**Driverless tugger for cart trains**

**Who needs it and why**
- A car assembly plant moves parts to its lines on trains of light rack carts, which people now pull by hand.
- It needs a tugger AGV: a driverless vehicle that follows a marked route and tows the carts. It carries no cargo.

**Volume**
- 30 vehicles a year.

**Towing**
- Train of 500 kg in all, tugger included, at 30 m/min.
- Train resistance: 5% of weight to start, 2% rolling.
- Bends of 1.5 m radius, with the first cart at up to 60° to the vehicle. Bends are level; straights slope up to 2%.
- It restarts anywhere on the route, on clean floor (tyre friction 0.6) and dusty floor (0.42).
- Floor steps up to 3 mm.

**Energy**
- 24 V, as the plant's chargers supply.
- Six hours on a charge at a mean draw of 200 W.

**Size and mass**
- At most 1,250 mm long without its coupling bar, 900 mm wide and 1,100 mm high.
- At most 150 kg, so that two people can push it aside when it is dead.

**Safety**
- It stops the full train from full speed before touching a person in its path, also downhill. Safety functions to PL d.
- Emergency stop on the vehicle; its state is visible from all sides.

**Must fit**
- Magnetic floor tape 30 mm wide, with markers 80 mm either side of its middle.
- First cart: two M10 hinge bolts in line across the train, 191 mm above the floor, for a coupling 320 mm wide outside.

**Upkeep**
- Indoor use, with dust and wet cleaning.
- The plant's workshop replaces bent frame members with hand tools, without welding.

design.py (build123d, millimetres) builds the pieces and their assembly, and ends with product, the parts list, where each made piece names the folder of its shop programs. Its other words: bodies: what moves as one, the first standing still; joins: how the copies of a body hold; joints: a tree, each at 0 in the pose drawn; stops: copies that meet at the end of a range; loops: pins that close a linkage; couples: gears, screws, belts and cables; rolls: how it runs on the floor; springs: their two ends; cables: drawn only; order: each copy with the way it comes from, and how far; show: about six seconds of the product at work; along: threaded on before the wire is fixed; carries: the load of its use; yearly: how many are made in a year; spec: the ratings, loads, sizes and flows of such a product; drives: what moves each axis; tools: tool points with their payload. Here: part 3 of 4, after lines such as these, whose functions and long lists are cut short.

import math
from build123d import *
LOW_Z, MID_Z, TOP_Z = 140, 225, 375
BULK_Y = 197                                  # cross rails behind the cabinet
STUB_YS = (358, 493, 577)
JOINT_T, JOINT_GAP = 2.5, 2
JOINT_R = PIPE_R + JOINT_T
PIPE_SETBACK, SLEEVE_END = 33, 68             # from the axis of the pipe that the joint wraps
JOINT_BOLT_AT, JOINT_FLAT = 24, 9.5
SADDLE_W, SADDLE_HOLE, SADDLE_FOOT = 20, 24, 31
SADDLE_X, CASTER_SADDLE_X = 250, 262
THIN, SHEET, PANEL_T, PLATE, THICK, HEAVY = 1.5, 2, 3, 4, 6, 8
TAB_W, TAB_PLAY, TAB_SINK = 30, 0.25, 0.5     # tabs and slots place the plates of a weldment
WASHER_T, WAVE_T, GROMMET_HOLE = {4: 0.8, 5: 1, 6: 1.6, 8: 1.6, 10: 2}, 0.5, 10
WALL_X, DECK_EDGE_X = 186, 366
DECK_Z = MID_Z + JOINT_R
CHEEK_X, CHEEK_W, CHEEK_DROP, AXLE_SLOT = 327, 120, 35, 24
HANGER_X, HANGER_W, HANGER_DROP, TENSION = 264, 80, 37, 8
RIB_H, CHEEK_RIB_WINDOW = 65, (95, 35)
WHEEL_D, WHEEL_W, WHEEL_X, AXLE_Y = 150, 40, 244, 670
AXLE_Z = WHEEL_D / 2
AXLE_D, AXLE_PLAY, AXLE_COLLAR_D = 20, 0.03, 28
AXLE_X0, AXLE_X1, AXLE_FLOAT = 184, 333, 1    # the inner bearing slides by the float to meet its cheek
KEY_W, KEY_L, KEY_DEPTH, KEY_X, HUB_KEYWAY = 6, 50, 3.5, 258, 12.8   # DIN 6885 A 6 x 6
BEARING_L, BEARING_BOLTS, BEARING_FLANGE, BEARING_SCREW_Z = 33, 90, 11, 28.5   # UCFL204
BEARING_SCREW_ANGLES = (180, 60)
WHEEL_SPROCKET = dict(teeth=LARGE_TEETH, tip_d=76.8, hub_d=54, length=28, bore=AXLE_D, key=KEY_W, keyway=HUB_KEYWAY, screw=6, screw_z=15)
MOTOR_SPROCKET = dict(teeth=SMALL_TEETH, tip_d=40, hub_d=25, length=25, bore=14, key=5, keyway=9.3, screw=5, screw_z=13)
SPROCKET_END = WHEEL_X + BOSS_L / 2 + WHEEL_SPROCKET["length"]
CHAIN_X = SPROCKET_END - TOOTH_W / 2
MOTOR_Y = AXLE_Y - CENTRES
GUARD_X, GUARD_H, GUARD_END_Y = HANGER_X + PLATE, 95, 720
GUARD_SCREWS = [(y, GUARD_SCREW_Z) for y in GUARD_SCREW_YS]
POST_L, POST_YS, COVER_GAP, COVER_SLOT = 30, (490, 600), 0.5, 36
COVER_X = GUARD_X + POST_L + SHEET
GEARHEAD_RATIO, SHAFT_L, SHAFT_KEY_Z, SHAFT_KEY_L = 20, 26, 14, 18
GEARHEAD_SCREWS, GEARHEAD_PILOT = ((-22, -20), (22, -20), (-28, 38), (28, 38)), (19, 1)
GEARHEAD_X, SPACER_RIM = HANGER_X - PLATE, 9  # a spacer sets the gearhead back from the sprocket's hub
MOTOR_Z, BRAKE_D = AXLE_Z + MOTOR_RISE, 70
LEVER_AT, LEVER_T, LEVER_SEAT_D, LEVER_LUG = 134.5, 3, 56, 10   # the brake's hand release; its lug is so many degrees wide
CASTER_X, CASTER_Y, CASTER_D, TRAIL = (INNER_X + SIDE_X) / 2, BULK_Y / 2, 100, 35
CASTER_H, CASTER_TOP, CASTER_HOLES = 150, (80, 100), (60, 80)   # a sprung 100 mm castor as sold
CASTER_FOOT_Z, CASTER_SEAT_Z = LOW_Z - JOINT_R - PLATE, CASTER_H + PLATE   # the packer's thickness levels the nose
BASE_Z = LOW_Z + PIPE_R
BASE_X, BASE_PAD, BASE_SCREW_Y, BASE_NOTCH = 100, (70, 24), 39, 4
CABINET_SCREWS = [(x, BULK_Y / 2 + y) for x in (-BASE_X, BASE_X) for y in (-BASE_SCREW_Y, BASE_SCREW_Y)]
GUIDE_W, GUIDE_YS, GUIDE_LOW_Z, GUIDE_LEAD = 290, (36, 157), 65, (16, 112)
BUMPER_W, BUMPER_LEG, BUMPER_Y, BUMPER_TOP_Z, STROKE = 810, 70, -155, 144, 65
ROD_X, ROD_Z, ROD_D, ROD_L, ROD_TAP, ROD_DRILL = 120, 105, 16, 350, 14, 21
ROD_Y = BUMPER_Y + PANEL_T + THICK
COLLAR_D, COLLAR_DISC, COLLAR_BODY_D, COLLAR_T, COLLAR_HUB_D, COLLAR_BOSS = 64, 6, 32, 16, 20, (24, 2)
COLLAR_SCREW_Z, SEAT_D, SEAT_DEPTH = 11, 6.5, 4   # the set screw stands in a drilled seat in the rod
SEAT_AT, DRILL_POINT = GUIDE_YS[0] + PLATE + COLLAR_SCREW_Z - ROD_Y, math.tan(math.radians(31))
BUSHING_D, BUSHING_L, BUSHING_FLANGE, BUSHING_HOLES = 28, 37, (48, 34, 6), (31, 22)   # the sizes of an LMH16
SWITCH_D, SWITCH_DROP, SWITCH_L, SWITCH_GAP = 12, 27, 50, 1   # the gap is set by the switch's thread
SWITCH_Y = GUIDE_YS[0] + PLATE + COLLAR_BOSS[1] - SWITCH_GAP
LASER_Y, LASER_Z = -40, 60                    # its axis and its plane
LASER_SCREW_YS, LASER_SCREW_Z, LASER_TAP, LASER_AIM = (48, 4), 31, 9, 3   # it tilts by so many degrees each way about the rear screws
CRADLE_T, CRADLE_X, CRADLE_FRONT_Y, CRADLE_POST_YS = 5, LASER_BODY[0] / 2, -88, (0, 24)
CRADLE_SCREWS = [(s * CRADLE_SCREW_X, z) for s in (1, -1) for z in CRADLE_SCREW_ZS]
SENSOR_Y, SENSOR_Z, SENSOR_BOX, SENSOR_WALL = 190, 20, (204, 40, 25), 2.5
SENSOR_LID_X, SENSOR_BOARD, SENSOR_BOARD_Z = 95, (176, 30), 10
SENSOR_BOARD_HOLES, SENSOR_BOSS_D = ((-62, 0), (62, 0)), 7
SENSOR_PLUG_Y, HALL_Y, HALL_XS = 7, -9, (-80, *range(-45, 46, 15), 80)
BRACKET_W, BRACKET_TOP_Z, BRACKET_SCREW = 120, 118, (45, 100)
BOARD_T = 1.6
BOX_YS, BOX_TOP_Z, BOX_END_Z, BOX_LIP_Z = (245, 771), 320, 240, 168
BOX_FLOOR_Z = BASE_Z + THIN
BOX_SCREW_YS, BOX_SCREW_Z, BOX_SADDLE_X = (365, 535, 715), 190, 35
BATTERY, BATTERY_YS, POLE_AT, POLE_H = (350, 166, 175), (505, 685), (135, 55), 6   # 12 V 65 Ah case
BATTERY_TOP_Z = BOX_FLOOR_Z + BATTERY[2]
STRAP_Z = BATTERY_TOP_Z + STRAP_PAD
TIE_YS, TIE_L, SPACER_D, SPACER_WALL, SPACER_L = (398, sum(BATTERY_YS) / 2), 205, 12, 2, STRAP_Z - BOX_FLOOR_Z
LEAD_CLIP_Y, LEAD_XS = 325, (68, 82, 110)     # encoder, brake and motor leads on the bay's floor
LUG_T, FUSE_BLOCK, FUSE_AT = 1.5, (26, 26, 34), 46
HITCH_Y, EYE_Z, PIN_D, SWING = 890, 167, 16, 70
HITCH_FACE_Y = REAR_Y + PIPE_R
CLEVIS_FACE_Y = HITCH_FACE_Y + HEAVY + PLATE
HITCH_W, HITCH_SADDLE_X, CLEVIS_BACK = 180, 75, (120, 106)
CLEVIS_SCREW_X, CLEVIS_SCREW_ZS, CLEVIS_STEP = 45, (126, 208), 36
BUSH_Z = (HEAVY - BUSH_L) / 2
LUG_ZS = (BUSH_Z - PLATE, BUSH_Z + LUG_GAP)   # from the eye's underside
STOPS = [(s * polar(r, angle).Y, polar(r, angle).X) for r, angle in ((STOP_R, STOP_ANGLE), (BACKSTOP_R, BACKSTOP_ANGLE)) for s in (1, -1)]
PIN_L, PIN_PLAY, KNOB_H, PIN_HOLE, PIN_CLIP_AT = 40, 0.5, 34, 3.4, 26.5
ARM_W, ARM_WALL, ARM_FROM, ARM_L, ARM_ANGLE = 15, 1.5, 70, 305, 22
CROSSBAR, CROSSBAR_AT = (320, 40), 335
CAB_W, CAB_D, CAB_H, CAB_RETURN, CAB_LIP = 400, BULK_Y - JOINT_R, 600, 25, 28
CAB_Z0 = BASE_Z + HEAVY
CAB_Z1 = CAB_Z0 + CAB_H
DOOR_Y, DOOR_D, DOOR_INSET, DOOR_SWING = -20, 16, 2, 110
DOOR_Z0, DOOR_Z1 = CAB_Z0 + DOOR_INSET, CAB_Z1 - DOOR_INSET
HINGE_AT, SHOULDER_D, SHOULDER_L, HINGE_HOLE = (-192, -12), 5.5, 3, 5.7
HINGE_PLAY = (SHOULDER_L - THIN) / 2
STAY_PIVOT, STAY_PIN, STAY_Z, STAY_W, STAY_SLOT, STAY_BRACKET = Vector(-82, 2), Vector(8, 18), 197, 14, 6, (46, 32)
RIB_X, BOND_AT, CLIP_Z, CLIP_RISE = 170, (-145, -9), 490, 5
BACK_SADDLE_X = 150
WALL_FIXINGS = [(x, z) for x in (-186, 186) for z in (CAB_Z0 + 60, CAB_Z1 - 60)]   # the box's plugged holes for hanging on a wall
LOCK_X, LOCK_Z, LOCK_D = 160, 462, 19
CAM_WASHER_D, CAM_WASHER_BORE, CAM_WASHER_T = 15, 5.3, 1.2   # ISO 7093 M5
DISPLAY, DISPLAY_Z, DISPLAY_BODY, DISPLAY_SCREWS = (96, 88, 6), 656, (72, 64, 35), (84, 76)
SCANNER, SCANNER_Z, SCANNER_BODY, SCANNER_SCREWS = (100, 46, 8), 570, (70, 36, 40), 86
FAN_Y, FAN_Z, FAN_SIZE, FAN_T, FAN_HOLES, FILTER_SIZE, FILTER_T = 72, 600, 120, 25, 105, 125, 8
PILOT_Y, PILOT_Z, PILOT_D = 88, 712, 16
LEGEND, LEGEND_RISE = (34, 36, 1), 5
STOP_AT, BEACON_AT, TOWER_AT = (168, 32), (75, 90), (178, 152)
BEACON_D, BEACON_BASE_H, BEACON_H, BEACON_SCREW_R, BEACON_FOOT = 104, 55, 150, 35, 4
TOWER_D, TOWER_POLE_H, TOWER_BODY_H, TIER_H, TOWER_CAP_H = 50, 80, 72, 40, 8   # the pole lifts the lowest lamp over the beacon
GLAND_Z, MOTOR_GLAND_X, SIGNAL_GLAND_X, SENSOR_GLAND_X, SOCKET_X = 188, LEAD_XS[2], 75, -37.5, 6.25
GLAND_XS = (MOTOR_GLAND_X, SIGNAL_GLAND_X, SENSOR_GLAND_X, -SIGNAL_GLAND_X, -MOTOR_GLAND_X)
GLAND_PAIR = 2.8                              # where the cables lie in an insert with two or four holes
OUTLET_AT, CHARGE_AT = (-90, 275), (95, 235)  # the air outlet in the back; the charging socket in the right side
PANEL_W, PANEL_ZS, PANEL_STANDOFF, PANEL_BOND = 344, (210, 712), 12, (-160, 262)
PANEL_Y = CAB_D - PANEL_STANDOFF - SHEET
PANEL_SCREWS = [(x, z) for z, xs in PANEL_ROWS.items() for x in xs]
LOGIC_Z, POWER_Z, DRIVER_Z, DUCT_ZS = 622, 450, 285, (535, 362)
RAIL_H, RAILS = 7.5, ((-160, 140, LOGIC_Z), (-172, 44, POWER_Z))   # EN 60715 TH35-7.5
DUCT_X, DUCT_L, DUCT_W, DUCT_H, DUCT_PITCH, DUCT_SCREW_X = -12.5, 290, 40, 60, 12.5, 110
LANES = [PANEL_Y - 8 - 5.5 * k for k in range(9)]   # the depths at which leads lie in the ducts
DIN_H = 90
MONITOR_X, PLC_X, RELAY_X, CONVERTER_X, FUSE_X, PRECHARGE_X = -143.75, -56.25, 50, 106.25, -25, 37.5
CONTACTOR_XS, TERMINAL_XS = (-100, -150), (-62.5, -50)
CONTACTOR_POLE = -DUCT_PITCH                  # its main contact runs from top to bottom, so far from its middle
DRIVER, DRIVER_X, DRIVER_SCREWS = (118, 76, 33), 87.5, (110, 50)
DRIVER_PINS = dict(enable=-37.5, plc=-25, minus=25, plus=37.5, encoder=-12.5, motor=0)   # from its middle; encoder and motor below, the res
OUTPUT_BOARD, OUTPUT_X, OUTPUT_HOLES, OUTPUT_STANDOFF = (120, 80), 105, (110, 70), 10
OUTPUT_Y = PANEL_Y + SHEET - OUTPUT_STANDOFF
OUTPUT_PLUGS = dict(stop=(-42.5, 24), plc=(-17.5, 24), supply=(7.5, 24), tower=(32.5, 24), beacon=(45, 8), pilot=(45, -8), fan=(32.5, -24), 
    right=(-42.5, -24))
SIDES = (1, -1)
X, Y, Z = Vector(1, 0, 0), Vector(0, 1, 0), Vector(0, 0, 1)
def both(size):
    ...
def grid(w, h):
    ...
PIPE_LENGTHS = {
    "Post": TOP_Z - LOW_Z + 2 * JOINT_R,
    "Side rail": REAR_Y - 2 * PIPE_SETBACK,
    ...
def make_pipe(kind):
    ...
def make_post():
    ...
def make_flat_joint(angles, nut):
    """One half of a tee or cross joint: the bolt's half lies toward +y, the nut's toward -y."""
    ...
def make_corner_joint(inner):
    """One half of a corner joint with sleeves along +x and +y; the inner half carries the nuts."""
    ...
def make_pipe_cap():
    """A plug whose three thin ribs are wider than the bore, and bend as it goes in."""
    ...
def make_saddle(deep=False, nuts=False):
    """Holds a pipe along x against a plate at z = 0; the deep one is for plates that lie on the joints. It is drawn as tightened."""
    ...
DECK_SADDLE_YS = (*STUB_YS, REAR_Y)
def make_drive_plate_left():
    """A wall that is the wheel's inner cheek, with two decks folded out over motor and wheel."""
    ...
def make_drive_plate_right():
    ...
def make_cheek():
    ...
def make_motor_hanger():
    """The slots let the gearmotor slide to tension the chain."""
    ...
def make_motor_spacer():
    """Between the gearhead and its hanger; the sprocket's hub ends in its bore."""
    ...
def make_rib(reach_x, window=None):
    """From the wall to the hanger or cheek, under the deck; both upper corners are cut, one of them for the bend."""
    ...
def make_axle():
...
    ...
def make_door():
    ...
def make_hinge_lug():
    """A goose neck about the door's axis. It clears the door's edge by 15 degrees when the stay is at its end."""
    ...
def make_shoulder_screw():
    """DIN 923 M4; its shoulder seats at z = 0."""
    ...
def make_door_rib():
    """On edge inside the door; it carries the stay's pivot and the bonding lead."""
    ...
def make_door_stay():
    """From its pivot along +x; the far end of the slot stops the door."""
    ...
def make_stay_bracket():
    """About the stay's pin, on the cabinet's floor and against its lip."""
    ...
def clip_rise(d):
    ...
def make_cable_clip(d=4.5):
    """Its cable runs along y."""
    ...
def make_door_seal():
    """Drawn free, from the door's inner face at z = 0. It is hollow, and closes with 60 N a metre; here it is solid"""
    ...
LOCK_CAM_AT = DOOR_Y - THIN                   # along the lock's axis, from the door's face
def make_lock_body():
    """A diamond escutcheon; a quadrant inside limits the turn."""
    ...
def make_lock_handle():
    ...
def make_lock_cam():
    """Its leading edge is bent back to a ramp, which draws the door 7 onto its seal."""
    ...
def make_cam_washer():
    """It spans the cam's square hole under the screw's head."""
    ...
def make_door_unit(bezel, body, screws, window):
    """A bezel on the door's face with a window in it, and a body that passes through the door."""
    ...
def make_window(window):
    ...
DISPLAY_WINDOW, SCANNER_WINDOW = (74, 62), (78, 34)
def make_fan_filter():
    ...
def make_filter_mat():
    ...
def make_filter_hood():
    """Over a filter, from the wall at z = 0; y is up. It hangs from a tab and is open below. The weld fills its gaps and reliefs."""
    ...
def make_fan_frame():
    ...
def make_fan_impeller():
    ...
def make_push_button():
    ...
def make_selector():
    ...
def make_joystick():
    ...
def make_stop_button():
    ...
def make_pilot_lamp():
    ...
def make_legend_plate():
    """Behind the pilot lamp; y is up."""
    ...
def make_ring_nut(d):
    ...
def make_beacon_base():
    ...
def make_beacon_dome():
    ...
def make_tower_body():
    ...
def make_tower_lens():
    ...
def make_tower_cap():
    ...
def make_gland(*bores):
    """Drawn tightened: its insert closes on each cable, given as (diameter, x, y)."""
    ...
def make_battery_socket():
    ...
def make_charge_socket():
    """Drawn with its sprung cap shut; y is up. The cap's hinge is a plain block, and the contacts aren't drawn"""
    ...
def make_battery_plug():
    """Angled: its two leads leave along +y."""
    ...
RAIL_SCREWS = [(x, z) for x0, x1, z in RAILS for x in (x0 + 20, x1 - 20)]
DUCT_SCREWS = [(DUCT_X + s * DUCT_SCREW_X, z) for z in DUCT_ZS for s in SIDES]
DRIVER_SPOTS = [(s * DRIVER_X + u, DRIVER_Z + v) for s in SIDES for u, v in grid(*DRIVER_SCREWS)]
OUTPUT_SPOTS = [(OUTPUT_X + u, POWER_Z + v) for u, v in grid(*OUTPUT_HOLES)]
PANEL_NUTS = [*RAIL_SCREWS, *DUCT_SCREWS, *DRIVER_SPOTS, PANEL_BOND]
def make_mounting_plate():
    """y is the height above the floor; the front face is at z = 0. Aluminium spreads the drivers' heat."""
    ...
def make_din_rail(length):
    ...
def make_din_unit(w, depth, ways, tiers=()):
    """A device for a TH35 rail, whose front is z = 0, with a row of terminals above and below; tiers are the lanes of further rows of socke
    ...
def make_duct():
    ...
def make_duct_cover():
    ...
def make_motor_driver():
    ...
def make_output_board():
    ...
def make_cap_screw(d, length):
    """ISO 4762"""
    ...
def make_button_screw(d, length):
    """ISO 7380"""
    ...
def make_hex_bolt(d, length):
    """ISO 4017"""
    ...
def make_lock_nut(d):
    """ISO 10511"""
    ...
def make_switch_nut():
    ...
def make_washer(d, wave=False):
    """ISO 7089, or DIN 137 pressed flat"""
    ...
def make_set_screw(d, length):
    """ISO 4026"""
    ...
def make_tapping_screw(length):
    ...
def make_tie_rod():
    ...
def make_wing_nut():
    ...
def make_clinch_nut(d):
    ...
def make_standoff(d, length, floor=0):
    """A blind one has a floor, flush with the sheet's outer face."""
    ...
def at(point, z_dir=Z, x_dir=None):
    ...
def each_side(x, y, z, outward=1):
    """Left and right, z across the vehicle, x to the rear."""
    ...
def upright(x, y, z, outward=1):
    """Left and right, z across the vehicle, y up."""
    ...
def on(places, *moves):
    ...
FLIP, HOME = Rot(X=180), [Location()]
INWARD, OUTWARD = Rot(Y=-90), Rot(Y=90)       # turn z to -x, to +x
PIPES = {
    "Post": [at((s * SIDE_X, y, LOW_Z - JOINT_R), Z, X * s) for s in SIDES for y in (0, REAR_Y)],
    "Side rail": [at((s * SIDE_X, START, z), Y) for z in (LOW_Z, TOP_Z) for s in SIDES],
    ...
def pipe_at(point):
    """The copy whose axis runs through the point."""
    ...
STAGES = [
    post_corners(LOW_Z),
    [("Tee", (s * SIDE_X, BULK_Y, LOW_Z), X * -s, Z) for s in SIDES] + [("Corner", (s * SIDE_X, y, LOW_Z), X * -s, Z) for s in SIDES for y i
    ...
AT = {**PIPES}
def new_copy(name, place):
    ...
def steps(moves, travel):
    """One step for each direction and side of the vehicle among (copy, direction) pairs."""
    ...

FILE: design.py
def clamp_cage():
    """Places halves and bolts; gives the clamp joins, and for each stage its steps: nut halves, pipes, bolt halves, bolts."""
    joins, stages, laid = [], [], {f"Post-{k}" for k in range(1, 5)}
    for stage in STAGES:
        under, pipes, over, bolts = [], [], [], []
        for kind, centre, a, b in stage:
            centre = Vector(centre)
            place = at(centre, a.cross(b), a)
            sleeves = {"Tee": [(a, b)], "Cross": [(a, b), (-a, b)], "Corner": [(a, -b), (b, -a)]}[kind]
            out = -(a + b).normalized() if kind == "Corner" else b
            halves = new_copy(f"{kind} nut half", place), new_copy(f"{kind} bolt half", place)
            under.append((halves[0], -out))
            over.append((halves[1], out))
            gripped = [pipe_at(centre)]
            for along, head in sleeves:
                gripped.append(pipe := pipe_at(centre + along * (SLEEVE_END - 10)))
                bolts.append((new_copy("Joint bolt", at(centre + along * JOINT_BOLT_AT + head * JOINT_FLAT, head)), head))
                if pipe not in laid:
                    laid.add(pipe)
                    pipes.append((pipe, head))
            joins += [[half, pipe, "clamp"] for half in halves for pipe in gripped]
        stages.append(steps(under, 40) + steps(pipes, 35) + steps(over, 30) + steps(bolts, 30))
    return joins, stages


CAGE_JOINS, CAGE_STEPS = clamp_cage()
FEET = [Pos(0, s * SADDLE_HOLE, 0) for s in SIDES]
DECK_SADDLES = [at((s * SADDLE_X, y, DECK_Z)) for s in SIDES for y in DECK_SADDLE_YS]
CASTER_SADDLES = [at((s * CASTER_SADDLE_X, y, LOW_Z - JOINT_R), -Z) for s in SIDES for y in (0, BULK_Y)]
BASE_SADDLES = [at((s * BASE_X, y, BASE_Z)) for s in SIDES for y in (0, BULK_Y)]
BOX_SADDLES = [at((s * BOX_SADDLE_X, STUB_YS[0], BASE_Z)) for s in SIDES]
HITCH_SADDLES = [at((s * HITCH_SADDLE_X, HITCH_FACE_Y, z), Y) for s in SIDES for z in (LOW_Z, MID_Z)]
BACK_SADDLES = [at((s * BACK_SADDLE_X, CAB_D, TOP_Z), -Y) for s in SIDES]
UNDER_FOOT = [foot * Pos(Z=-JOINT_T) * FLIP for foot in FEET]
BEARINGS = [p for pair in zip(each_side(WALL_X + PLATE, AXLE_Y, AXLE_Z), each_side(CHEEK_X, AXLE_Y, AXLE_Z, -1)) for p in pair]
EARS = [Pos(u, 0, 0) for u in both(BEARING_BOLTS)]
HANGERS, GEARHEADS = upright(HANGER_X, MOTOR_Y, AXLE_Z), upright(GEARHEAD_X, MOTOR_Y, AXLE_Z)
MOTORS = each_side(GEARHEAD_X, MOTOR_Y, MOTOR_Z)
LEVERS = [at((s * (GEARHEAD_X - LEVER_AT), MOTOR_Y, MOTOR_Z), X) for s in SIDES]
GEARHEAD_WASHERS = on(HANGERS, *(Pos(u, v, PLATE + THIN) for u, v in GEARHEAD_SCREWS))
BEARING_WASHERS = on(on(BEARINGS, *EARS), Pos(Z=-PLATE) * FLIP)
GUARD_FEET = on(upright(CHEEK_X, AXLE_Y, AXLE_Z), *(Pos(u, v, 0) for u, v in GUARD_SCREWS))
COVER_POSTS = [at((s * GUARD_X, y, AXLE_Z), X * s) for s in SIDES for y in POST_YS]
BOX_WALLS = [p for y in BOX_SCREW_YS for p in each_side(WALL_X, y, BOX_SCREW_Z)]
WHEEL_SPROCKETS = each_side(SPROCKET_END - WHEEL_SPROCKET["length"], AXLE_Y, AXLE_Z)
MOTOR_SPROCKETS = each_side(SPROCKET_END - MOTOR_SPROCKET["length"], MOTOR_Y, AXLE_Z)
CASTERS = [at((s * CASTER_X, CASTER_Y, 0)) for s in SIDES]
CASTER_SPOTS = [Pos(u, v, 0) for u, v in grid(*CASTER_HOLES)]
BUSHINGS = [at((s * ROD_X, y, ROD_Z), out) for s in SIDES for y, out in ((GUIDE_YS[0], -Y), (GUIDE_YS[1] + PLATE, Y))]
COLLARS = [at((s * ROD_X, GUIDE_YS[0] + PLATE, ROD_Z), Y, -Z) for s in SIDES]
SWITCHES = [at((s * ROD_X, SWITCH_Y, ROD_Z - SWITCH_DROP), -Y) for s in SIDES]
BRACKET_WASHERS = [at((s * BRACKET_SCREW[0], GUIDE_YS[1] + PLATE + PANEL_T, BRACKET_SCREW[1]), Y) for s in SIDES]
LASER = at((0, LASER_Y, LASER_Z))
LASER_WASHERS = [p for y in LASER_SCREW_YS for p in each_side(CRADLE_X + CRADLE_T, LASER_Y + y, LASER_Z + LASER_SCREW_Z)]
CRADLE_WASHERS = [at((x, GUIDE_YS[0] - CRADLE_T, z), -Y) for x, z in CRADLE_SCREWS]
SENSOR = at((0, SENSOR_Y, SENSOR_Z))
POLE_Z, POLE_YS = BATTERY_TOP_Z + POLE_H, (BATTERY_YS[0] + POLE_AT[1], BATTERY_YS[1] - POLE_AT[1])
POLES = [at((s * POLE_AT[0], y, POLE_Z), Z, -Y if (s, y) == (1, POLE_YS[0]) else X * -s) for s in SIDES for y in POLE_YS]
EYE = at((0, HITCH_Y, EYE_Z))
PIN = at((0, HITCH_Y, EYE_Z + LUG_ZS[1] + PLATE))
CLEVIS_WASHERS = [at((s * CLEVIS_SCREW_X, CLEVIS_FACE_Y, z), Y) for s in SIDES for z in CLEVIS_SCREW_ZS]
STAY_WAY = (STAY_PIN - STAY_PIVOT).normalized()
LOCK = at((LOCK_X, DOOR_Y, LOCK_Z), -Y)
CAM = LOCK * Pos(Z=LOCK_CAM_AT - PLATE)
DISPLAY_AT, SCANNER_AT = at((0, DOOR_Y, DISPLAY_Z), -Y), at((0, DOOR_Y, SCANNER_Z), -Y)
FAN = at((CAB_X - THIN, FAN_Y, FAN_Z), X)
FILTERS = [FAN * Pos(Z=THIN), at((OUTLET_AT[0], CAB_D, OUTLET_AT[1]), Y)]
HOODS = [FILTERS[0], FILTERS[1] * Rot(Z=180)]
CONTROLS = [at((x, y, CAB_Z1)) for x, y in BUTTONS]
ESTOP, BEACON, TOWER = (at((*spot, CAB_Z1)) for spot in (STOP_AT, BEACON_AT, TOWER_AT))
PILOT, SOCKET, CHARGE = at((CAB_X, PILOT_Y, PILOT_Z), X), at((SOCKET_X, CAB_D, GLAND_Z), Y, -X), at((-CAB_X, *CHARGE_AT), -X, -Y)
GLANDS = [at((x, CAB_D, GLAND_Z), Y) for x in GLAND_XS]
BONDS = [at((*BOND_AT, STAY_Z), Z, Y), at((PANEL_BOND[0], PANEL_Y, PANEL_BOND[1]), -Y, Z)]
DOOR_LEAD_XS, WALL_LEAD_YS = (-160, -148), (46, 58)
BEHIND = Pos(Z=-THIN) * FLIP


def on_panel(x, z, lift=0):
    return at((x, PANEL_Y - lift, z), -Y)


AT |= {
    "Pipe cap": on(PIPES["Post"], FLIP, Pos(Z=PIPE_LENGTHS["Post"])) + on(PIPES["Stub rail"][3::4], Pos(Z=PIPE_LENGTHS["Stub rail"])),
    "Deep saddle": DECK_SADDLES + CASTER_SADDLES,
    "Saddle": BASE_SADDLES + BOX_SADDLES + HITCH_SADDLES,
    "Deck screw": on(on(DECK_SADDLES + CASTER_SADDLES, *FEET), Pos(Z=PLATE)),
    "Back saddle": BACK_SADDLES,
    "Saddle screw": on(BASE_SADDLES + HITCH_SADDLES + BACK_SADDLES, *UNDER_FOOT),
    "Drive plate left": HOME, "Drive plate right": HOME,
    "Cheek": upright(CHEEK_X, AXLE_Y, AXLE_Z),
    "Motor hanger": HANGERS, "Motor spacer": GEARHEADS,
    "Cheek rib": [at((s * (WALL_X + PLATE), AXLE_Y + s * PLATE / 2, DECK_Z), Y * -s, X * s) for s in SIDES],

    "Hanger rib": [at((s * (WALL_X + PLATE), MOTOR_Y + s * PLATE / 2, DECK_Z), Y * -s, X * s) for s in SIDES],
    "Axle": each_side(AXLE_X0, AXLE_Y, AXLE_Z),
    "Axle key": on(each_side(KEY_X, AXLE_Y, AXLE_Z), Pos(X=AXLE_D / 2 - KEY_DEPTH)),
    "Wheel hub": each_side(WHEEL_X, AXLE_Y, AXLE_Z), "Tyre": each_side(WHEEL_X, AXLE_Y, AXLE_Z),
    "Wheel sprocket": WHEEL_SPROCKETS, "Motor sprocket": MOTOR_SPROCKETS, "Axle spacer": each_side(SPROCKET_END, AXLE_Y, AXLE_Z),
    "Wheel set screw": on(WHEEL_SPROCKETS, Pos(-AXLE_D / 2 - 16, 0, WHEEL_SPROCKET["screw_z"]) * INWARD),
    "Motor set screw": on(MOTOR_SPROCKETS, Pos(-MOTOR_SPROCKET["bore"] / 2 - 6, 0, MOTOR_SPROCKET["screw_z"]) * INWARD),
    "Bearing housing": BEARINGS, "Bearing ring": BEARINGS,
    "Bearing set screw": on(BEARINGS, *(Rot(Z=a) * Pos(AXLE_D / 2 + 6, 0, BEARING_SCREW_Z) * OUTWARD for a in BEARING_SCREW_ANGLES)),
    "Bearing washer": BEARING_WASHERS, "Bearing bolt": on(BEARING_WASHERS, Pos(Z=WASHER_T[10])),
    "Bearing nut": on(on(BEARINGS, *EARS), Pos(Z=BEARING_FLANGE)),
    "Chain": each_side(CHAIN_X, AXLE_Y, AXLE_Z),
    "Gearhead case": GEARHEADS, "Gearhead output": each_side(GEARHEAD_X, MOTOR_Y, AXLE_Z),
    "Motor housing": MOTORS, "Motor stator": MOTORS, "Motor rotor": MOTORS, "Brake": MOTORS, "Encoder": MOTORS, "Brake lever": LEVERS,
    "Motor key": on(each_side(GEARHEAD_X + SHAFT_KEY_Z, MOTOR_Y, AXLE_Z), Pos(X=4)),
    "Gearhead washer": GEARHEAD_WASHERS, "Gearhead screw": on(GEARHEAD_WASHERS, Pos(Z=WASHER_T[6])),
    "Chain guard left": HOME, "Chain guard right": HOME,
    "Guard screw": on(GUARD_FEET, Pos(Z=PLATE)), "Guard nut": on(GUARD_FEET, BEHIND),
    "Cover post": COVER_POSTS, "Chain cover": each_side(COVER_X, AXLE_Y, AXLE_Z), "Cover screw": on(COVER_POSTS, Pos(Z=POST_L + SHEET)),
    "Caster plate": [at((s * CASTER_X, CASTER_Y, 0), Z, X * s) for s in SIDES], "Caster packer": on(CASTERS, Pos(Z=CASTER_H)),
    "Caster top": CASTERS, "Caster fork": CASTERS, "Caster arm": CASTERS, "Caster spring": CASTERS,
    "Caster wheel": each_side(CASTER_X, CASTER_Y + TRAIL, CASTER_D / 2),
    "Caster screw": on(on(CASTERS, *CASTER_SPOTS), Pos(Z=CASTER_SEAT_Z + PLATE)),
    "Caster nut": on(on(CASTERS, *CASTER_SPOTS), Pos(Z=CASTER_H - PLATE) * FLIP),
    "Base bar": [at((s * BASE_X, BULK_Y / 2, BASE_Z)) for s in SIDES],
    "Guide wall": [at((0, y + PLATE, 0), -Y) for y in GUIDE_YS],
    "Linear bushing": BUSHINGS,
    "Bushing screw": on(BUSHINGS, *(Pos(u, v, BUSHING_FLANGE[2]) for u, v in grid(*BUSHING_HOLES))),
    "Wall grommet": [at((s * GUIDE_LEAD[0], GUIDE_YS[1] + PLATE, GUIDE_LEAD[1]), -Y) for s in SIDES],
    "Scanner grommet": [at((0, GUIDE_YS[1] + PLATE, GUIDE_LEAD[1]), -Y)],
    "Bumper": [at((0, BUMPER_Y, BUMPER_TOP_Z))],
    "Bumper pad": [at((s * ROD_X, BUMPER_Y + PANEL_T, ROD_Z), Y) for s in SIDES],
    "Bumper rod": [at((s * ROD_X, ROD_Y, ROD_Z), Y, -Z) for s in SIDES],
    "Bumper screw": [at((s * ROD_X, BUMPER_Y, ROD_Z), -Y) for s in SIDES],
    "Rod collar": COLLARS, "Bumper spring": on(COLLARS, Pos(Z=COLLAR_T)),
    "Collar set screw": on(COLLARS, Pos(ROD_D / 2 - SEAT_DEPTH + 2.4 * DRILL_POINT + 10, 0, COLLAR_SCREW_Z) * OUTWARD),
    "Bumper switch": SWITCHES, "Switch nut": on(SWITCHES, Pos(Z=SWITCH_Y - GUIDE_YS[0])),
    "Low sensor plate": HOME, "Safety scanner": [LASER], "Scanner hood": [LASER],
    "Scanner washer": LASER_WASHERS, "Scanner screw": on(LASER_WASHERS, Pos(Z=WASHER_T[5])),
    "Cradle washer": CRADLE_WASHERS, "Cradle screw": on(CRADLE_WASHERS, Pos(Z=WASHER_T[6])),
    "Switch lead clip": [at((s * (CRADLE_X + CRADLE_T), sum(CRADLE_POST_YS) / 2, ROD_Z - SWITCH_DROP), X * s, Z) for s in SIDES],
    "Sensor bracket": HOME, "Sensor housing": [SENSOR], "Sensor potting": [SENSOR], "Guide board": [SENSOR * Pos(Z=SENSOR_BOARD_Z)],
    "Guide board screw": on([SENSOR], *(Pos(u, v, SENSOR_BOARD_Z + BOARD_T) for u, v in SENSOR_BOARD_HOLES)),
    "Lid screw": on([SENSOR], *(Pos(s * SENSOR_LID_X, 0, SENSOR_BOX[2] + PANEL_T) for s in SIDES)),
    "Grommet": [SENSOR * Pos(0, SENSOR_PLUG_Y, SENSOR_BOX[2])],
    "Bracket washer": BRACKET_WASHERS, "Bracket screw": on(BRACKET_WASHERS, Pos(Z=WASHER_T[4])),
    "Battery box": HOME,
    "Box wall screw": on(BOX_WALLS, BEHIND),
    "Battery stop": HOME, "Box floor screw": [at((x, y, BOX_FLOOR_Z + SHEET * (y > STUB_YS[0]))) for x, y in BOX_FEET],
    "Box nut": on(BOX_WALLS, Pos(Z=PLATE)) + on(BOX_SADDLES, *UNDER_FOOT),
    "Box clinch nut": [at((0, y, BASE_Z), -Z) for y in TIE_YS],
    "Floor nut": [at((x, y, CAB_Z0 + THIN)) for x, y in CABINET_SCREWS], "Back nut": [at((x, CAB_D - THIN, z), -Y) for x, z in BACK_SCREWS],
    "Battery": [at((0, y, BOX_FLOOR_Z), Z, X * s) for y, s in zip(BATTERY_YS, SIDES)],
    "Battery strap": HOME, "Strap spacer": [at((0, y, BOX_FLOOR_Z)) for y in TIE_YS],
    "Strap pad": [at((0, y, BATTERY_TOP_Z)) for y in BATTERY_YS],
    "Tie rod": [at((0, y, BASE_Z - 6 + TIE_L)) for y in TIE_YS],
    "Wing washer": [at((0, y, STRAP_Z + THIN)) for y in TIE_YS], "Wing nut": [at((0, y, STRAP_Z + THIN + WAVE_T), Z, Y) for y in TIE_YS],
    "Main fuse": POLES[:1], "Cable lug": POLES[1:], "Pole boot": POLES,
    "Pole washer": on(POLES, Pos(Z=LUG_T)), "Pole bolt": on(POLES, Pos(Z=LUG_T + WAVE_T)),
    "Hitch plate": [at((0, HITCH_FACE_Y + HEAVY, 0), -Y)], "Clevis back": [at((0, CLEVIS_FACE_Y, 0), -Y)],
    "Clevis lug": on([EYE], Pos(Z=BUSH_Z) * Rot(Y=180), Pos(Z=LUG_ZS[1])),
    "Clevis washer": CLEVIS_WASHERS, "Clevis screw": on(CLEVIS_WASHERS, Pos(Z=WASHER_T[8])),
    "Stop pin": on([EYE], *(Pos(u, v, LUG_ZS[0] + TAB_SINK) for u, v in STOPS)),
    "Hitch pin": [PIN], "Spring clip": [PIN * Pos(Z=-PIN_CLIP_AT) * FLIP],
    "Drawbar eye": [EYE], "Eye bush": [EYE * Pos(Z=BUSH_Z)],
    "Drawbar arm": on([EYE], *(Rot(Z=s * ARM_ANGLE) * Pos(0, ARM_FROM, -ARM_W / 2) for s in SIDES)),
    "Drawbar crossbar": [EYE * Pos(Y=CROSSBAR_AT)],
    "Cabinet shell": HOME, "Cabinet floor": [at((0, 0, CAB_Z0))], "Cabinet top": [at((0, 0, CAB_Z1))], "Door": HOME,
    "Cabinet screw": [at((x, y, BASE_Z), -Z) for x, y in CABINET_SCREWS],
    "Hinge lug": [at((*HINGE_AT, z)) for z in (DOOR_Z1 - THIN - THICK, DOOR_Z0 + THIN + HINGE_PLAY)],
    "Hinge screw": [at((*HINGE_AT, DOOR_Z1 - THIN)), at((*HINGE_AT, DOOR_Z0 + THIN + HINGE_PLAY), -Z)],
    "Door seal": [at((0, DOOR_Y + THIN, (CAB_Z0 + CAB_Z1) / 2), Y)],
    "Door rib": [at((0, 0, STAY_Z - PLATE))], "Door stay": [at(STAY_PIVOT + Z * STAY_Z, Z, STAY_WAY)], "Stay bracket": [at(STAY_PIN + Z * STAY_Z)],
    "Stay pivot": [at(STAY_PIVOT + Z * STAY_Z)], "Stay pin": [at(STAY_PIN + Z * STAY_Z)],
    "Bond lug": BONDS, "Bond screw": on(BONDS, Pos(Z=LUG_T / 2)),
    "Cable clip": [at((x, DOOR_Y + THIN, CLIP_Z), Y) for x in DOOR_LEAD_XS] + [at((THIN - CAB_X, y, CLIP_Z), X) for y in WALL_LEAD_YS]
        + [at((s * x, LEAD_CLIP_Y, BOX_FLOOR_Z)) for s in SIDES for x in LEAD_XS[:2]],
    "Motor lead clip": [at((s * LEAD_XS[2], LEAD_CLIP_Y, BOX_FLOOR_Z)) for s in SIDES],
    "Lock body": [LOCK], "Lock handle": [LOCK], "Lock nut": [LOCK * BEHIND],
    "Lock cam": [CAM], "Cam washer": [CAM * FLIP], "Cam screw": [CAM * FLIP * Pos(Z=CAM_WASHER_T)],
    "Display": [DISPLAY_AT], "Display glass": [DISPLAY_AT * Pos(Z=DISPLAY[2])],
    "Obstacle sensor": [SCANNER_AT], "Sensor window": [SCANNER_AT * Pos(Z=SCANNER[2])],
    "Door unit screw": on([DISPLAY_AT], *(Pos(u, v, 0) * BEHIND for u, v in grid(*DISPLAY_SCREWS))) + on([SCANNER_AT],
        *(Pos(X=u) * BEHIND for u in both(SCANNER_SCREWS))),
    "Fan frame": [FAN], "Fan impeller": [FAN], "Fan filter": FILTERS, "Filter mat": FILTERS,
    "Filter hood": HOODS, "Hood screw": on(HOODS, *(Pos(u, v, SHEET) for u, v in HOOD_SCREWS)),
    "Hood nut": on(HOODS, *(Pos(u, v, 0) * BEHIND for u, v in HOOD_SCREWS)),
    "Outlet screw": [at((x, CAB_D + FILTER_T - 3, z), Y) for x, z in OUTLET_SCREWS], "Outlet nut": [at((x, CAB_D - THIN, z), -Y) for x, z in OUTLET_SCREWS],
    "Fan screw": on([FAN], *(Pos(u, v, THIN + FILTER_T - 3) for u, v in grid(FAN_HOLES, FAN_HOLES))),
    "Fan nut": on([FAN], *(Pos(u, v, -FAN_T) * FLIP for u, v in grid(FAN_HOLES, FAN_HOLES))),
    "Red button": CONTROLS[:1], "Green button": CONTROLS[1:2], "Selector": CONTROLS[2:3] + CONTROLS[7:], "Black button": CONTROLS[3:6:2],
    "Joystick": CONTROLS[4:5], "Yellow button": CONTROLS[6:7],
    "Stop button": [ESTOP], "Legend plate": [PILOT], "Pilot lamp": [PILOT * Pos(Z=LEGEND[2])], "Lamp nut": [PILOT * BEHIND],
    "Ring nut": on([*CONTROLS, ESTOP, TOWER, SOCKET, CHARGE], BEHIND),
    "Beacon base": [BEACON], "Beacon dome": [BEACON * Pos(Z=BEACON_BASE_H)],
    "Beacon screw": on([BEACON], *(Pos(u, v, 0) * BEHIND for u, v in BEACON_SCREWS)),
    "Beacon grommet": [BEACON * Pos(Z=-THIN)], "Blind grommet": [at((x, CAB_D - THIN, z), Y) for x, z in WALL_FIXINGS],
    "Tower body": [TOWER], "Tower cap": [TOWER * Pos(Z=TOWER_POLE_H + TOWER_BODY_H + 3 * TIER_H)],
    **{f"{colour} lens": [TOWER * Pos(Z=TOWER_POLE_H + TOWER_BODY_H + k * TIER_H)] for k, colour in enumerate(("Green", "Amber", "Red"))},
    "Motor gland": GLANDS[::4], "Signal gland": GLANDS[1::2], "Sensor gland": GLANDS[2:3], "Gland nut": on(GLANDS, BEHIND),
    "Battery socket": [SOCKET], "Battery plug": [SOCKET], "Charge socket": [CHARGE],
    "Plate standoff": [at((x, CAB_D, z), -Y) for x, z in PANEL_SCREWS],
    "Mounting plate": [on_panel(0, 0)], "Plate screw": [on_panel(x, z) for x, z in PANEL_SCREWS],
    "Panel nut": [on_panel(x, z, -SHEET) * FLIP for x, z in PANEL_NUTS],
    "Logic rail": [on_panel(sum(RAILS[0][:2]) / 2, LOGIC_Z)], "Power rail": [on_panel(sum(RAILS[1][:2]) / 2, POWER_Z)],
    "Duct": [on_panel(DUCT_X, z) for z in DUCT_ZS], "Duct cover": [on_panel(DUCT_X, z, DUCT_H) for z in DUCT_ZS],
    "Motor driver": [on_panel(s * DRIVER_X, DRIVER_Z) for s in SIDES],
    "Panel screw": [on_panel(x, z, lift) for spots, lift in ((RAIL_SCREWS, 1), (DUCT_SCREWS, 1.5), (DRIVER_SPOTS, 3)) for x, z in spots],
    "PLC": [on_panel(PLC_X, LOGIC_Z, RAIL_H)], "Safety relay": [on_panel(RELAY_X, LOGIC_Z, RAIL_H)], "Converter": [on_panel(CONVERTER_X, LOGIC_Z, RAIL_H)],
    "Battery monitor": [on_panel(MONITOR_X, LOGIC_Z, RAIL_H)], "Precharge resistor": [on_panel(PRECHARGE_X, POWER_Z, RAIL_H)],
    "Contactor": [on_panel(x, POWER_Z, RAIL_H) for x in CONTACTOR_XS],
    "Logic fuse": [on_panel(FUSE_X, POWER_Z, RAIL_H)], "Breaker": [on_panel(SOCKET_X, POWER_Z, RAIL_H)],
    "Terminal": [on_panel(x, POWER_Z, RAIL_H) for x in TERMINAL_XS],
    "Board standoff": [on_panel(x, z, -SHEET) for x, z in OUTPUT_SPOTS],
    "Output board": [at((OUTPUT_X, OUTPUT_Y, POWER_Z), -Y)],
    "Output board screw": [at((x, OUTPUT_Y - BOARD_T, z), -Y) for x, z in OUTPUT_SPOTS],
}


def placed(piece, name):
    return [place * piece for place in AT[name]]


if __name__ == "__main__":
    assembly = Compound(children=[
        *placed(make_post(), "Post"),  # Post
        *placed(make_pipe("Side rail"), "Side rail"),  # Side rail
        *placed(make_pipe("Cross rail"), "Cross rail"),  # Cross rail
        *placed(make_pipe("Inner rail"), "Inner rail"),  # Inner rail
        *placed(make_pipe("Short rail"), "Short rail"),  # Short rail
        *placed(make_pipe("Middle rail"), "Middle rail"),  # Middle rail
        *placed(make_pipe("Back post"), "Back post"),  # Back post
        *placed(make_pipe("Stub post"), "Stub post"),  # Stub post
        *placed(make_pipe("Stub rail"), "Stub rail"),  # Stub rail
        *placed(make_corner_joint(inner=True), "Corner nut half"),  # Corner nut half
        *placed(make_corner_joint(inner=False), "Corner bolt half"),  # Corner bolt half
        *placed(make_cap_screw(6, 25), "Joint bolt"),  # Joint bolt
        *placed(make_flat_joint((0,), nut=True), "Tee nut half"),  # Tee nut half
        *placed(make_flat_joint((0,), nut=False), "Tee bolt half"),  # Tee bolt half
        *placed(make_flat_joint((0, 180), nut=True), "Cross nut half"),  # Cross nut half
        *placed(make_flat_joint((0, 180), nut=False), "Cross bolt half"),  # Cross bolt half
        *placed(make_pipe_cap(), "Pipe cap"),  # Pipe cap
        *placed(make_saddle(deep=True, nuts=True), "Deep saddle"),  # Deep saddle
        *placed(make_saddle(deep=True), "Back saddle"),  # Back saddle
        *placed(make_saddle(), "Saddle"),  # Saddle
        *placed(make_button_screw(6, 12), "Deck screw"),  # Deck screw
        *placed(make_button_screw(6, 10), "Saddle screw"),  # Saddle screw
        *placed(make_drive_plate_left(), "Drive plate left"),  # Drive plate left
        *placed(make_drive_plate_right(), "Drive plate right"),  # Drive plate right
        *placed(make_cheek(), "Cheek"),  # Cheek
        *placed(make_motor_hanger(), "Motor hanger"),  # Motor hanger
        *placed(make_motor_spacer(), "Motor spacer"),  # Motor spacer
        *placed(make_rib(CHEEK_X, CHEEK_RIB_WINDOW), "Cheek rib"),  # Cheek rib
        *placed(make_rib(HANGER_X), "Hanger rib"),  # Hanger rib
        *placed(make_axle(), "Axle"),  # Axle
        *placed(make_axle_spacer(), "Axle spacer"),  # Axle spacer
        *placed(make_key(KEY_W, KEY_L), "Axle key"),  # Axle key
        *placed(make_wheel_hub(), "Wheel hub"),  # Wheel hub
        *placed(make_tyre(), "Tyre"),  # Tyre
        *placed(make_wheel_sprocket(), "Wheel sprocket"),  # Wheel sprocket
        *placed(make_motor_sprocket(), "Motor sprocket"),  # Motor sprocket
        *placed(make_set_screw(6, 16), "Wheel set screw"),  # Wheel set screw
        *placed(make_set_screw(5, 6), "Motor set screw"),  # Motor set screw
        *placed(make_bearing_housing(), "Bearing housing"),  # Bearing housing
        *placed(make_bearing_ring(), "Bearing ring"),  # Bearing ring
        *placed(make_set_screw(6, 6), "Bearing set screw"),  # Bearing set screw
        *placed(make_washer(10), "Bearing washer"),  # Bearing washer
        *placed(make_hex_bolt(10, 30), "Bearing bolt"),  # Bearing bolt
        *placed(make_lock_nut(10), "Bearing nut"),  # Bearing nut
        *placed(make_chain(), "Chain"),  # Chain
        *placed(make_gearhead_case(), "Gearhead case"),  # Gearhead case
        *placed(make_gearhead_output(), "Gearhead output"),  # Gearhead output
        *placed(make_motor_housing(), "Motor housing"),  # Motor housing
        *placed(make_motor_stator(), "Motor stator"),  # Motor stator
        *placed(make_motor_rotor(), "Motor rotor"),  # Motor rotor
        *placed(make_brake(), "Brake"),  # Brake
        *placed(make_brake_lever(), "Brake lever"),  # Brake lever
        *placed(make_encoder(), "Encoder"),  # Encoder
        *placed(make_key(MOTOR_SPROCKET["key"], SHAFT_KEY_L), "Motor key"),  # Motor key
        *placed(make_washer(6), "Gearhead washer"),  # Gearhead washer
        *placed(make_hex_bolt(6, 20), "Gearhead screw"),  # Gearhead screw
        *placed(make_chain_guard_left(), "Chain guard left"),  # Chain guard left
        *placed(make_chain_guard_right(), "Chain guard right"),  # Chain guard right
        *placed(make_button_screw(6, 12), "Guard screw"),  # Guard screw
        *placed(make_clinch_nut(6), "Guard nut"),  # Guard nut
        *placed(make_standoff(5, POST_L), "Cover post"),  # Cover post
        *placed(make_chain_cover(), "Chain cover"),  # Chain cover
        *placed(make_button_screw(5, 8), "Cover screw"),  # Cover screw
        *placed(make_caster_plate(), "Caster plate"),  # Caster plate
        *placed(make_caster_packer(), "Caster packer"),  # Caster packer
        *placed(make_caster_top(), "Caster top"),  # Caster top
        *placed(make_caster_fork(), "Caster fork"),  # Caster fork
        *placed(make_caster_arm(), "Caster arm"),  # Caster arm
        *placed(make_caster_spring(), "Caster spring"),  # Caster spring
        *placed(make_caster_wheel(), "Caster wheel"),  # Caster wheel
        *placed(make_button_screw(8, 25), "Caster screw"),  # Caster screw
        *placed(make_lock_nut(8), "Caster nut"),  # Caster nut
        *placed(make_base_bar(), "Base bar"),  # Base bar
        *placed(make_guide_wall(), "Guide wall"),  # Guide wall
        *placed(make_linear_bushing(), "Linear bushing"),  # Linear bushing
        *placed(make_cap_screw(4, 10), "Bushing screw"),  # Bushing screw
        *placed(make_grommet(PLATE, 4), "Wall grommet"),  # Wall grommet
        *placed(make_grommet(PLATE, 5), "Scanner grommet"),  # Scanner grommet
        *placed(make_bumper(), "Bumper"),  # Bumper
        *placed(make_bumper_pad(), "Bumper pad"),  # Bumper pad
        *placed(make_bumper_rod(), "Bumper rod"),  # Bumper rod
        *placed(make_button_screw(8, 20), "Bumper screw"),  # Bumper screw
        *placed(make_rod_collar(), "Rod collar"),  # Rod collar
        *placed(make_bumper_spring(), "Bumper spring"),  # Bumper spring
        *placed(make_set_screw(6, 10), "Collar set screw"),  # Collar set screw
        *placed(make_bumper_switch(), "Bumper switch"),  # Bumper switch
        *placed(make_switch_nut(), "Switch nut"),  # Switch nut
        *placed(make_low_sensor_plate(), "Low sensor plate"),  # Low sensor plate
        *placed(make_safety_scanner(), "Safety scanner"),  # Safety scanner
        *placed(make_scanner_hood(), "Scanner hood"),  # Scanner hood
        *placed(make_washer(5), "Scanner washer"),  # Scanner washer
        *placed(make_hex_bolt(5, 12), "Scanner screw"),  # Scanner screw
        *placed(make_washer(6), "Cradle washer"),  # Cradle washer
        *placed(make_cap_screw(6, 12), "Cradle screw"),  # Cradle screw
        *placed(make_cable_clip(4), "Switch lead clip"),  # Switch lead clip
        *placed(make_sensor_bracket(), "Sensor bracket"),  # Sensor bracket
        *placed(make_sensor_housing(), "Sensor housing"),  # Sensor housing
        *placed(make_guide_board(), "Guide board"),  # Guide board
        *placed(make_tapping_screw(9.5), "Guide board screw"),  # Guide board screw
        *placed(make_sensor_potting(), "Sensor potting"),  # Sensor potting
        *placed(make_tapping_screw(9.5), "Lid screw"),  # Lid screw
        *placed(make_grommet(PANEL_T, 5), "Grommet"),  # Grommet
        *placed(make_washer(4), "Bracket washer"),  # Bracket washer
        *placed(make_button_screw(4, 8), "Bracket screw"),  # Bracket screw
        *placed(make_battery_box(), "Battery box"),  # Battery box
        *placed(make_button_screw(6, 16), "Box wall screw"),  # Box wall screw
        *placed(make_button_screw(6, 16), "Box floor screw"),  # Box floor screw
        *placed(make_lock_nut(6), "Box nut"),  # Box nut
        *placed(make_clinch_nut(6), "Box clinch nut"),  # Box clinch nut
        *placed(make_battery(), "Battery"),  # Battery
        *placed(make_battery_stop(), "Battery stop"),  # Battery stop
        *placed(make_battery_strap(), "Battery strap"),  # Battery strap
        *placed(make_strap_spacer(), "Strap spacer"),  # Strap spacer
        *placed(make_strap_pad(), "Strap pad"),  # Strap pad
        *placed(make_tie_rod(), "Tie rod"),  # Tie rod
        *placed(make_washer(6, wave=True), "Wing washer"),  # Wing washer
        *placed(make_wing_nut(), "Wing nut"),  # Wing nut
        *placed(make_terminal_fuse(), "Main fuse"),  # Main fuse
        *placed(make_cable_lug(8), "Cable lug"),  # Cable lug
        *placed(make_washer(8, wave=True), "Pole washer"),  # Pole washer
        *placed(make_hex_bolt(8, 12), "Pole bolt"),  # Pole bolt
        *placed(make_pole_boot(), "Pole boot"),  # Pole boot
        *placed(make_hitch_plate(), "Hitch plate"),  # Hitch plate
        *placed(make_clevis_back(), "Clevis back"),  # Clevis back
        *placed(make_clevis_lug(), "Clevis lug"),  # Clevis lug
        *placed(make_washer(8), "Clevis washer"),  # Clevis washer
        *placed(make_cap_screw(8, 16), "Clevis screw"),  # Clevis screw
        *placed(make_stop_pin(), "Stop pin"),  # Stop pin
        *placed(make_hitch_pin(), "Hitch pin"),  # Hitch pin
        *placed(make_spring_clip(), "Spring clip"),  # Spring clip
        *placed(make_drawbar_eye(), "Drawbar eye"),  # Drawbar eye
        *placed(make_eye_bush(), "Eye bush"),  # Eye bush
        *placed(make_drawbar_arm(), "Drawbar arm"),  # Drawbar arm

        *placed(make_drawbar_crossbar(), "Drawbar crossbar"),  # Drawbar crossbar
        *placed(make_cabinet_shell(), "Cabinet shell"),  # Cabinet shell
        *placed(make_cabinet_floor(), "Cabinet floor"),  # Cabinet floor
        *placed(make_cabinet_top(), "Cabinet top"),  # Cabinet top
        *placed(make_door(), "Door"),  # Door
        *placed(make_cap_screw(6, 16), "Cabinet screw"),  # Cabinet screw
        *placed(make_clinch_nut(6), "Floor nut"),  # Floor nut
        *placed(make_clinch_nut(6), "Back nut"),  # Back nut
        *placed(make_hinge_lug(), "Hinge lug"),  # Hinge lug
        *placed(make_shoulder_screw(), "Hinge screw"),  # Hinge screw
        *placed(make_door_rib(), "Door rib"),  # Door rib
        *placed(make_door_stay(), "Door stay"),  # Door stay
        *placed(make_stay_bracket(), "Stay bracket"),  # Stay bracket
        *placed(make_shoulder_screw(), "Stay pivot"),  # Stay pivot
        *placed(make_shoulder_screw(), "Stay pin"),  # Stay pin
        *placed(make_cable_lug(4), "Bond lug"),  # Bond lug
        *placed(make_button_screw(4, 6), "Bond screw"),  # Bond screw
        *placed(make_cable_clip(), "Cable clip"),  # Cable clip
        *placed(make_cable_clip(8), "Motor lead clip"),  # Motor lead clip
        *placed(make_door_seal(), "Door seal"),  # Door seal
        *placed(make_lock_body(), "Lock body"),  # Lock body
        *placed(make_lock_handle(), "Lock handle"),  # Lock handle
        *placed(make_ring_nut(LOCK_D), "Lock nut"),  # Lock nut
        *placed(make_lock_cam(), "Lock cam"),  # Lock cam
        *placed(make_cam_washer(), "Cam washer"),  # Cam washer
        *placed(make_button_screw(5, 10), "Cam screw"),  # Cam screw
        *placed(make_door_unit(DISPLAY, DISPLAY_BODY, grid(*DISPLAY_SCREWS), DISPLAY_WINDOW), "Display"),  # Display
        *placed(make_window(DISPLAY_WINDOW), "Display glass"),  # Display glass
        *placed(make_door_unit(SCANNER, SCANNER_BODY, [(u, 0) for u in both(SCANNER_SCREWS)], SCANNER_WINDOW), "Obstacle sensor"),  # Obstacle sensor
        *placed(make_window(SCANNER_WINDOW), "Sensor window"),  # Sensor window
        *placed(make_button_screw(3, 6), "Door unit screw"),  # Door unit screw
        *placed(make_fan_frame(), "Fan frame"),  # Fan frame
        *placed(make_fan_impeller(), "Fan impeller"),  # Fan impeller
        *placed(make_fan_filter(), "Fan filter"),  # Fan filter
        *placed(make_filter_mat(), "Filter mat"),  # Filter mat
        *placed(make_filter_hood(), "Filter hood"),  # Filter hood
        *placed(make_button_screw(4, 8), "Hood screw"),  # Hood screw
        *placed(make_clinch_nut(4), "Hood nut"),  # Hood nut
        *placed(make_button_screw(4, 40), "Fan screw"),  # Fan screw
        *placed(make_lock_nut(4), "Fan nut"),  # Fan nut
        *placed(make_button_screw(4, 10), "Outlet screw"),  # Outlet screw
        *placed(make_clinch_nut(4), "Outlet nut"),  # Outlet nut
        *placed(make_push_button(), "Red button"),  # Red button
        *placed(make_push_button(), "Green button"),  # Green button
        *placed(make_selector(), "Selector"),  # Selector
        *placed(make_push_button(), "Black button"),  # Black button
        *placed(make_joystick(), "Joystick"),  # Joystick
        *placed(make_push_button(), "Yellow button"),  # Yellow button
        *placed(make_stop_button(), "Stop button"),  # Stop button
        *placed(make_pilot_lamp(), "Pilot lamp"),  # Pilot lamp
        *placed(make_legend_plate(), "Legend plate"),  # Legend plate
        *placed(make_ring_nut(PILOT_D), "Lamp nut"),  # Lamp nut
        *placed(make_ring_nut(22), "Ring nut"),  # Ring nut
        *placed(make_beacon_base(), "Beacon base"),  # Beacon base
        *placed(make_beacon_dome(), "Beacon dome"),  # Beacon dome
        *placed(make_button_screw(4, 10), "Beacon screw"),  # Beacon screw
        *placed(make_grommet(THIN, 4), "Beacon grommet"),  # Beacon grommet
        *placed(make_grommet(THIN, 7, blind=True), "Blind grommet"),  # Blind grommet
        *placed(make_tower_body(), "Tower body"),  # Tower body
        *placed(make_tower_lens(), "Green lens"),  # Green lens
        *placed(make_tower_lens(), "Amber lens"),  # Amber lens
        *placed(make_tower_lens(), "Red lens"),  # Red lens
        *placed(make_tower_cap(), "Tower cap"),  # Tower cap
        *placed(make_gland((8, 0, 0)), "Motor gland"),  # Motor gland
        *placed(make_gland((4.5, GLAND_PAIR, 0), (4.5, -GLAND_PAIR, 0)), "Signal gland"),  # Signal gland
        *placed(make_gland(*((5 if u * v < 0 else 4, u, v) for u, v in grid(2 * GLAND_PAIR, 2 * GLAND_PAIR))), "Sensor gland"),  # Sensor gland
        *placed(make_ring_nut(20), "Gland nut"),  # Gland nut
        *placed(make_battery_socket(), "Battery socket"),  # Battery socket
        *placed(make_battery_plug(), "Battery plug"),  # Battery plug
        *placed(make_charge_socket(), "Charge socket"),  # Charge socket
        *placed(make_standoff(6, PANEL_STANDOFF, THIN), "Plate standoff"),  # Plate standoff
        *placed(make_mounting_plate(), "Mounting plate"),  # Mounting plate
        *placed(make_cap_screw(6, 10), "Plate screw"),  # Plate screw
        *placed(make_din_rail(RAILS[0][1] - RAILS[0][0]), "Logic rail"),  # Logic rail
        *placed(make_din_rail(RAILS[1][1] - RAILS[1][0]), "Power rail"),  # Power rail
        *placed(make_duct(), "Duct"),  # Duct
        *placed(make_duct_cover(), "Duct cover"),  # Duct cover
        *placed(make_motor_driver(), "Motor driver"),  # Motor driver
        *placed(make_button_screw(4, 8), "Panel screw"),  # Panel screw
        *placed(make_clinch_nut(4), "Panel nut"),  # Panel nut
        *placed(make_din_unit(150, 75, 12), "PLC"),  # PLC
        *placed(make_din_unit(45, 80, 3, range(len(LANES))), "Safety relay"),  # Safety relay
        *placed(make_din_unit(50, 85, 4), "Converter"),  # Converter
        *placed(make_din_unit(22.5, 75, 2), "Battery monitor"),  # Battery monitor
        *placed(make_din_unit(12.2, 60, 1), "Precharge resistor"),  # Precharge resistor
        *placed(make_din_unit(44, 86, 3), "Contactor"),  # Contactor
        *placed(make_din_unit(17.5, 64, 1), "Logic fuse"),  # Logic fuse
        *placed(make_din_unit(36, 68, 2), "Breaker"),  # Breaker
        *placed(make_din_unit(12.2, 60, 1), "Terminal"),  # Terminal
        *placed(make_standoff(3, OUTPUT_STANDOFF), "Board standoff"),  # Board standoff
        *placed(make_output_board(), "Output board"),  # Output board
        *placed(make_button_screw(3, 6), "Output board screw"),  # Output board screw
    ])


# ---------------------------------------------------------------- cables
def lead(d, colour, *corners):
    """A cable on straight runs between the corners, which it rounds at a little over three diameters."""
    corners, through = [Vector(p) for p in corners], []
    ways = [(b - a).normalized() for a, b in zip(corners, corners[1:])]
    through.append((corners[0], ways[0]))
    for corner, a, b in zip(corners[1:], ways, ways[1:]):
        reach = 3.15 * d * math.tan(math.radians(a.get_angle(b)) / 2)
        through += [(corner - a * reach, a), (corner + b * reach, b)]
    through.append((corners[-1], ways[-1]))
    return {"d": d, "finish": f"{colour} plastic", "through": [["frame", [round(v, 2) for v in p], [round(v, 4) for v in w]] for p, w in through]}


def ducted(d, colour, y, duct, start, end):
    """From one terminal (x, z) along a duct to another, at the depth y."""
    return lead(d, colour, (start[0], y, start[1]), (start[0], y, DUCT_ZS[duct]), (end[0], y, DUCT_ZS[duct]), (end[0], y, end[1]))


def plug(name, y=OUTPUT_Y - BOARD_T):
    return OUTPUT_X + OUTPUT_PLUGS[name][0], y, POWER_Z + OUTPUT_PLUGS[name][1]


def driver_pin(s, name):
    """A terminal (x, z) of the left or right driver. The two are the same unit, the same way up."""
    return s * DRIVER_X + DRIVER_PINS[name], DRIVER_LOW if name in ("encoder", "motor") else DRIVER_TOP


def from_board(name, d, y, *corners, colour="grey"):
    return lead(d, colour, plug(name), plug(name, y), *corners)


def door_lead(k, z, back_y, end):
    """From the back of a door unit to a clip on the door, in a hanging loop to a clip on the side wall, and to the front of a device."""
    x, y, on_door, on_wall = DOOR_LEAD_XS[k], WALL_LEAD_YS[k], DOOR_Y + THIN + CLIP_RISE, THIN + CLIP_RISE - CAB_X
    along_door = lead(4.5, "grey", (0, back_y, z), (0, back_y + 20, z), (-55, back_y + 20, z), (-110, on_door, z), (x, on_door, z),
        (x, on_door, CLIP_Z - 15))
    to_device = lead(4.5, "grey", (on_wall, y, CLIP_Z - 15), (on_wall, y, end[2]), (end[0], y, end[2]), end)
    loop = ["frame", [x + 5, 22, 370], [0, 1, 0]]
    return along_door | {"through": [*(["door", *p[1:]] for p in along_door["through"]), loop, *to_device["through"]]}


def bond_lead():
    door, plate = (list((p * Pos(13, 0, 2)).position) for p in BONDS)
    return {"d": 3, "finish": "green plastic", "through": [["door", door, [0, 1, 0]], ["frame", [-145, 50, 260], [0, 0, 1]],
        ["frame", [PANEL_BOND[0], 110, 320], [0, 1, 0]], ["frame", plate, [0, 0, -1]]]}


LOGIC_TOP, LOGIC_LOW, POWER_TOP, POWER_LOW = (z + s * DIN_H / 2 for z in (LOGIC_Z, POWER_Z) for s in SIDES)
DRIVER_TOP, DRIVER_LOW = (DRIVER_Z + s * DRIVER[1] / 2 for s in SIDES)
UPPER, LOWER = 0, 1
DROP_Y, STEM_Z, LOOM_ZS = 228, CAB_Z1 - 48, (681, 690, 700)   # where cables fall behind the cross rail; the controls' terminals; the layers of their loom
PLUS_X, MINUS_X = SOCKET_X + DUCT_PITCH / 2, SOCKET_X - DUCT_PITCH / 2
K1_X, K2_X = (x + CONTACTOR_POLE for x in CONTACTOR_XS)
RISER_XS = (-75, SENSOR_GLAND_X)              # the gaps in the power row through which leads rise
PLUG_TOP, PLC_FACE_Y, CHARGE_X = (CAB_D + 20, GLAND_Z + 35), PANEL_Y - RAIL_H - 74, 20 - CAB_X
LUG_ENDS = [(POLES[0] * Pos(FUSE_AT + FUSE_BLOCK[0] / 2, 0, 8)).position, *((p * Pos(26, 0, 4)).position for p in POLES[1:])]
# Where each control's lead ends, and its layer: the power switch on the battery monitor, reset and back-off on the safety relay, the rest on the PLC
BUTTON_INPUTS = [(-125, 8, 1), (-112.5, 6, 2), (MONITOR_X - 6.25, 5, 0), (RELAY_X - DUCT_PITCH, 6, 2), (-87.5, 6, 0), (-100, 4, 0), (RELAY_X, 8, 1),
    (-12.5, 7, 0), (-37.5, 4, 0)]


def risen(d, colour, lane, start_x, riser_x, end):
    """From under the power row along the lower duct, up through a gap in the row, and along the upper duct to a terminal (x, z)."""
    y, upper, lower = LANES[lane], *DUCT_ZS
    return lead(d, colour, (start_x, y, POWER_LOW), (start_x, y, lower), (riser_x, y, lower), (riser_x, y, upper), (end[0], y, upper), (end[0], y, end[1]))


def upright_lead(d, colour, lane, x, z0, z1):
    return lead(d, colour, (x, LANES[lane], z0), (x, LANES[lane], z1))


def bridge(d, colour, lane, x0, x1):
    """Over the logic row, from one device to another."""
    y = LANES[lane]
    return lead(d, colour, (x0, y, LOGIC_TOP), (x0, y, LOOM_ZS[1]), (x1, y, LOOM_ZS[1]), (x1, y, LOGIC_TOP))


def enable_link():
    """From one driver's enable input to the other's, low in the duct."""
    (left, top), (right, _), y, z = *(driver_pin(s, "enable") for s in SIDES), LANES[4], DUCT_ZS[LOWER] - DUCT_W / 4
    return lead(4, "blue", (left, y, top), (left, y, z), (right, y, z), (right, y, top))


def up_to_driver(s, name, gland_x, y):
    """From a gland up to a terminal under the driver, at the depth y."""
    x, z = driver_pin(s, name)
    return (gland_x, y, GLAND_Z), (x, y, z - 10), (x, y, z)


def through_bay(d, x, y, gland_x):
    """Up through the hatch at y, forward through the clip on the bay's floor, and over the lip to the gland."""
    z = BOX_FLOOR_Z + clip_rise(d)
    return (x, y, MOTOR_Z), (x, y, z), (x, LEAD_CLIP_Y - 25, z), (gland_x, BOX_YS[0], GLAND_Z)
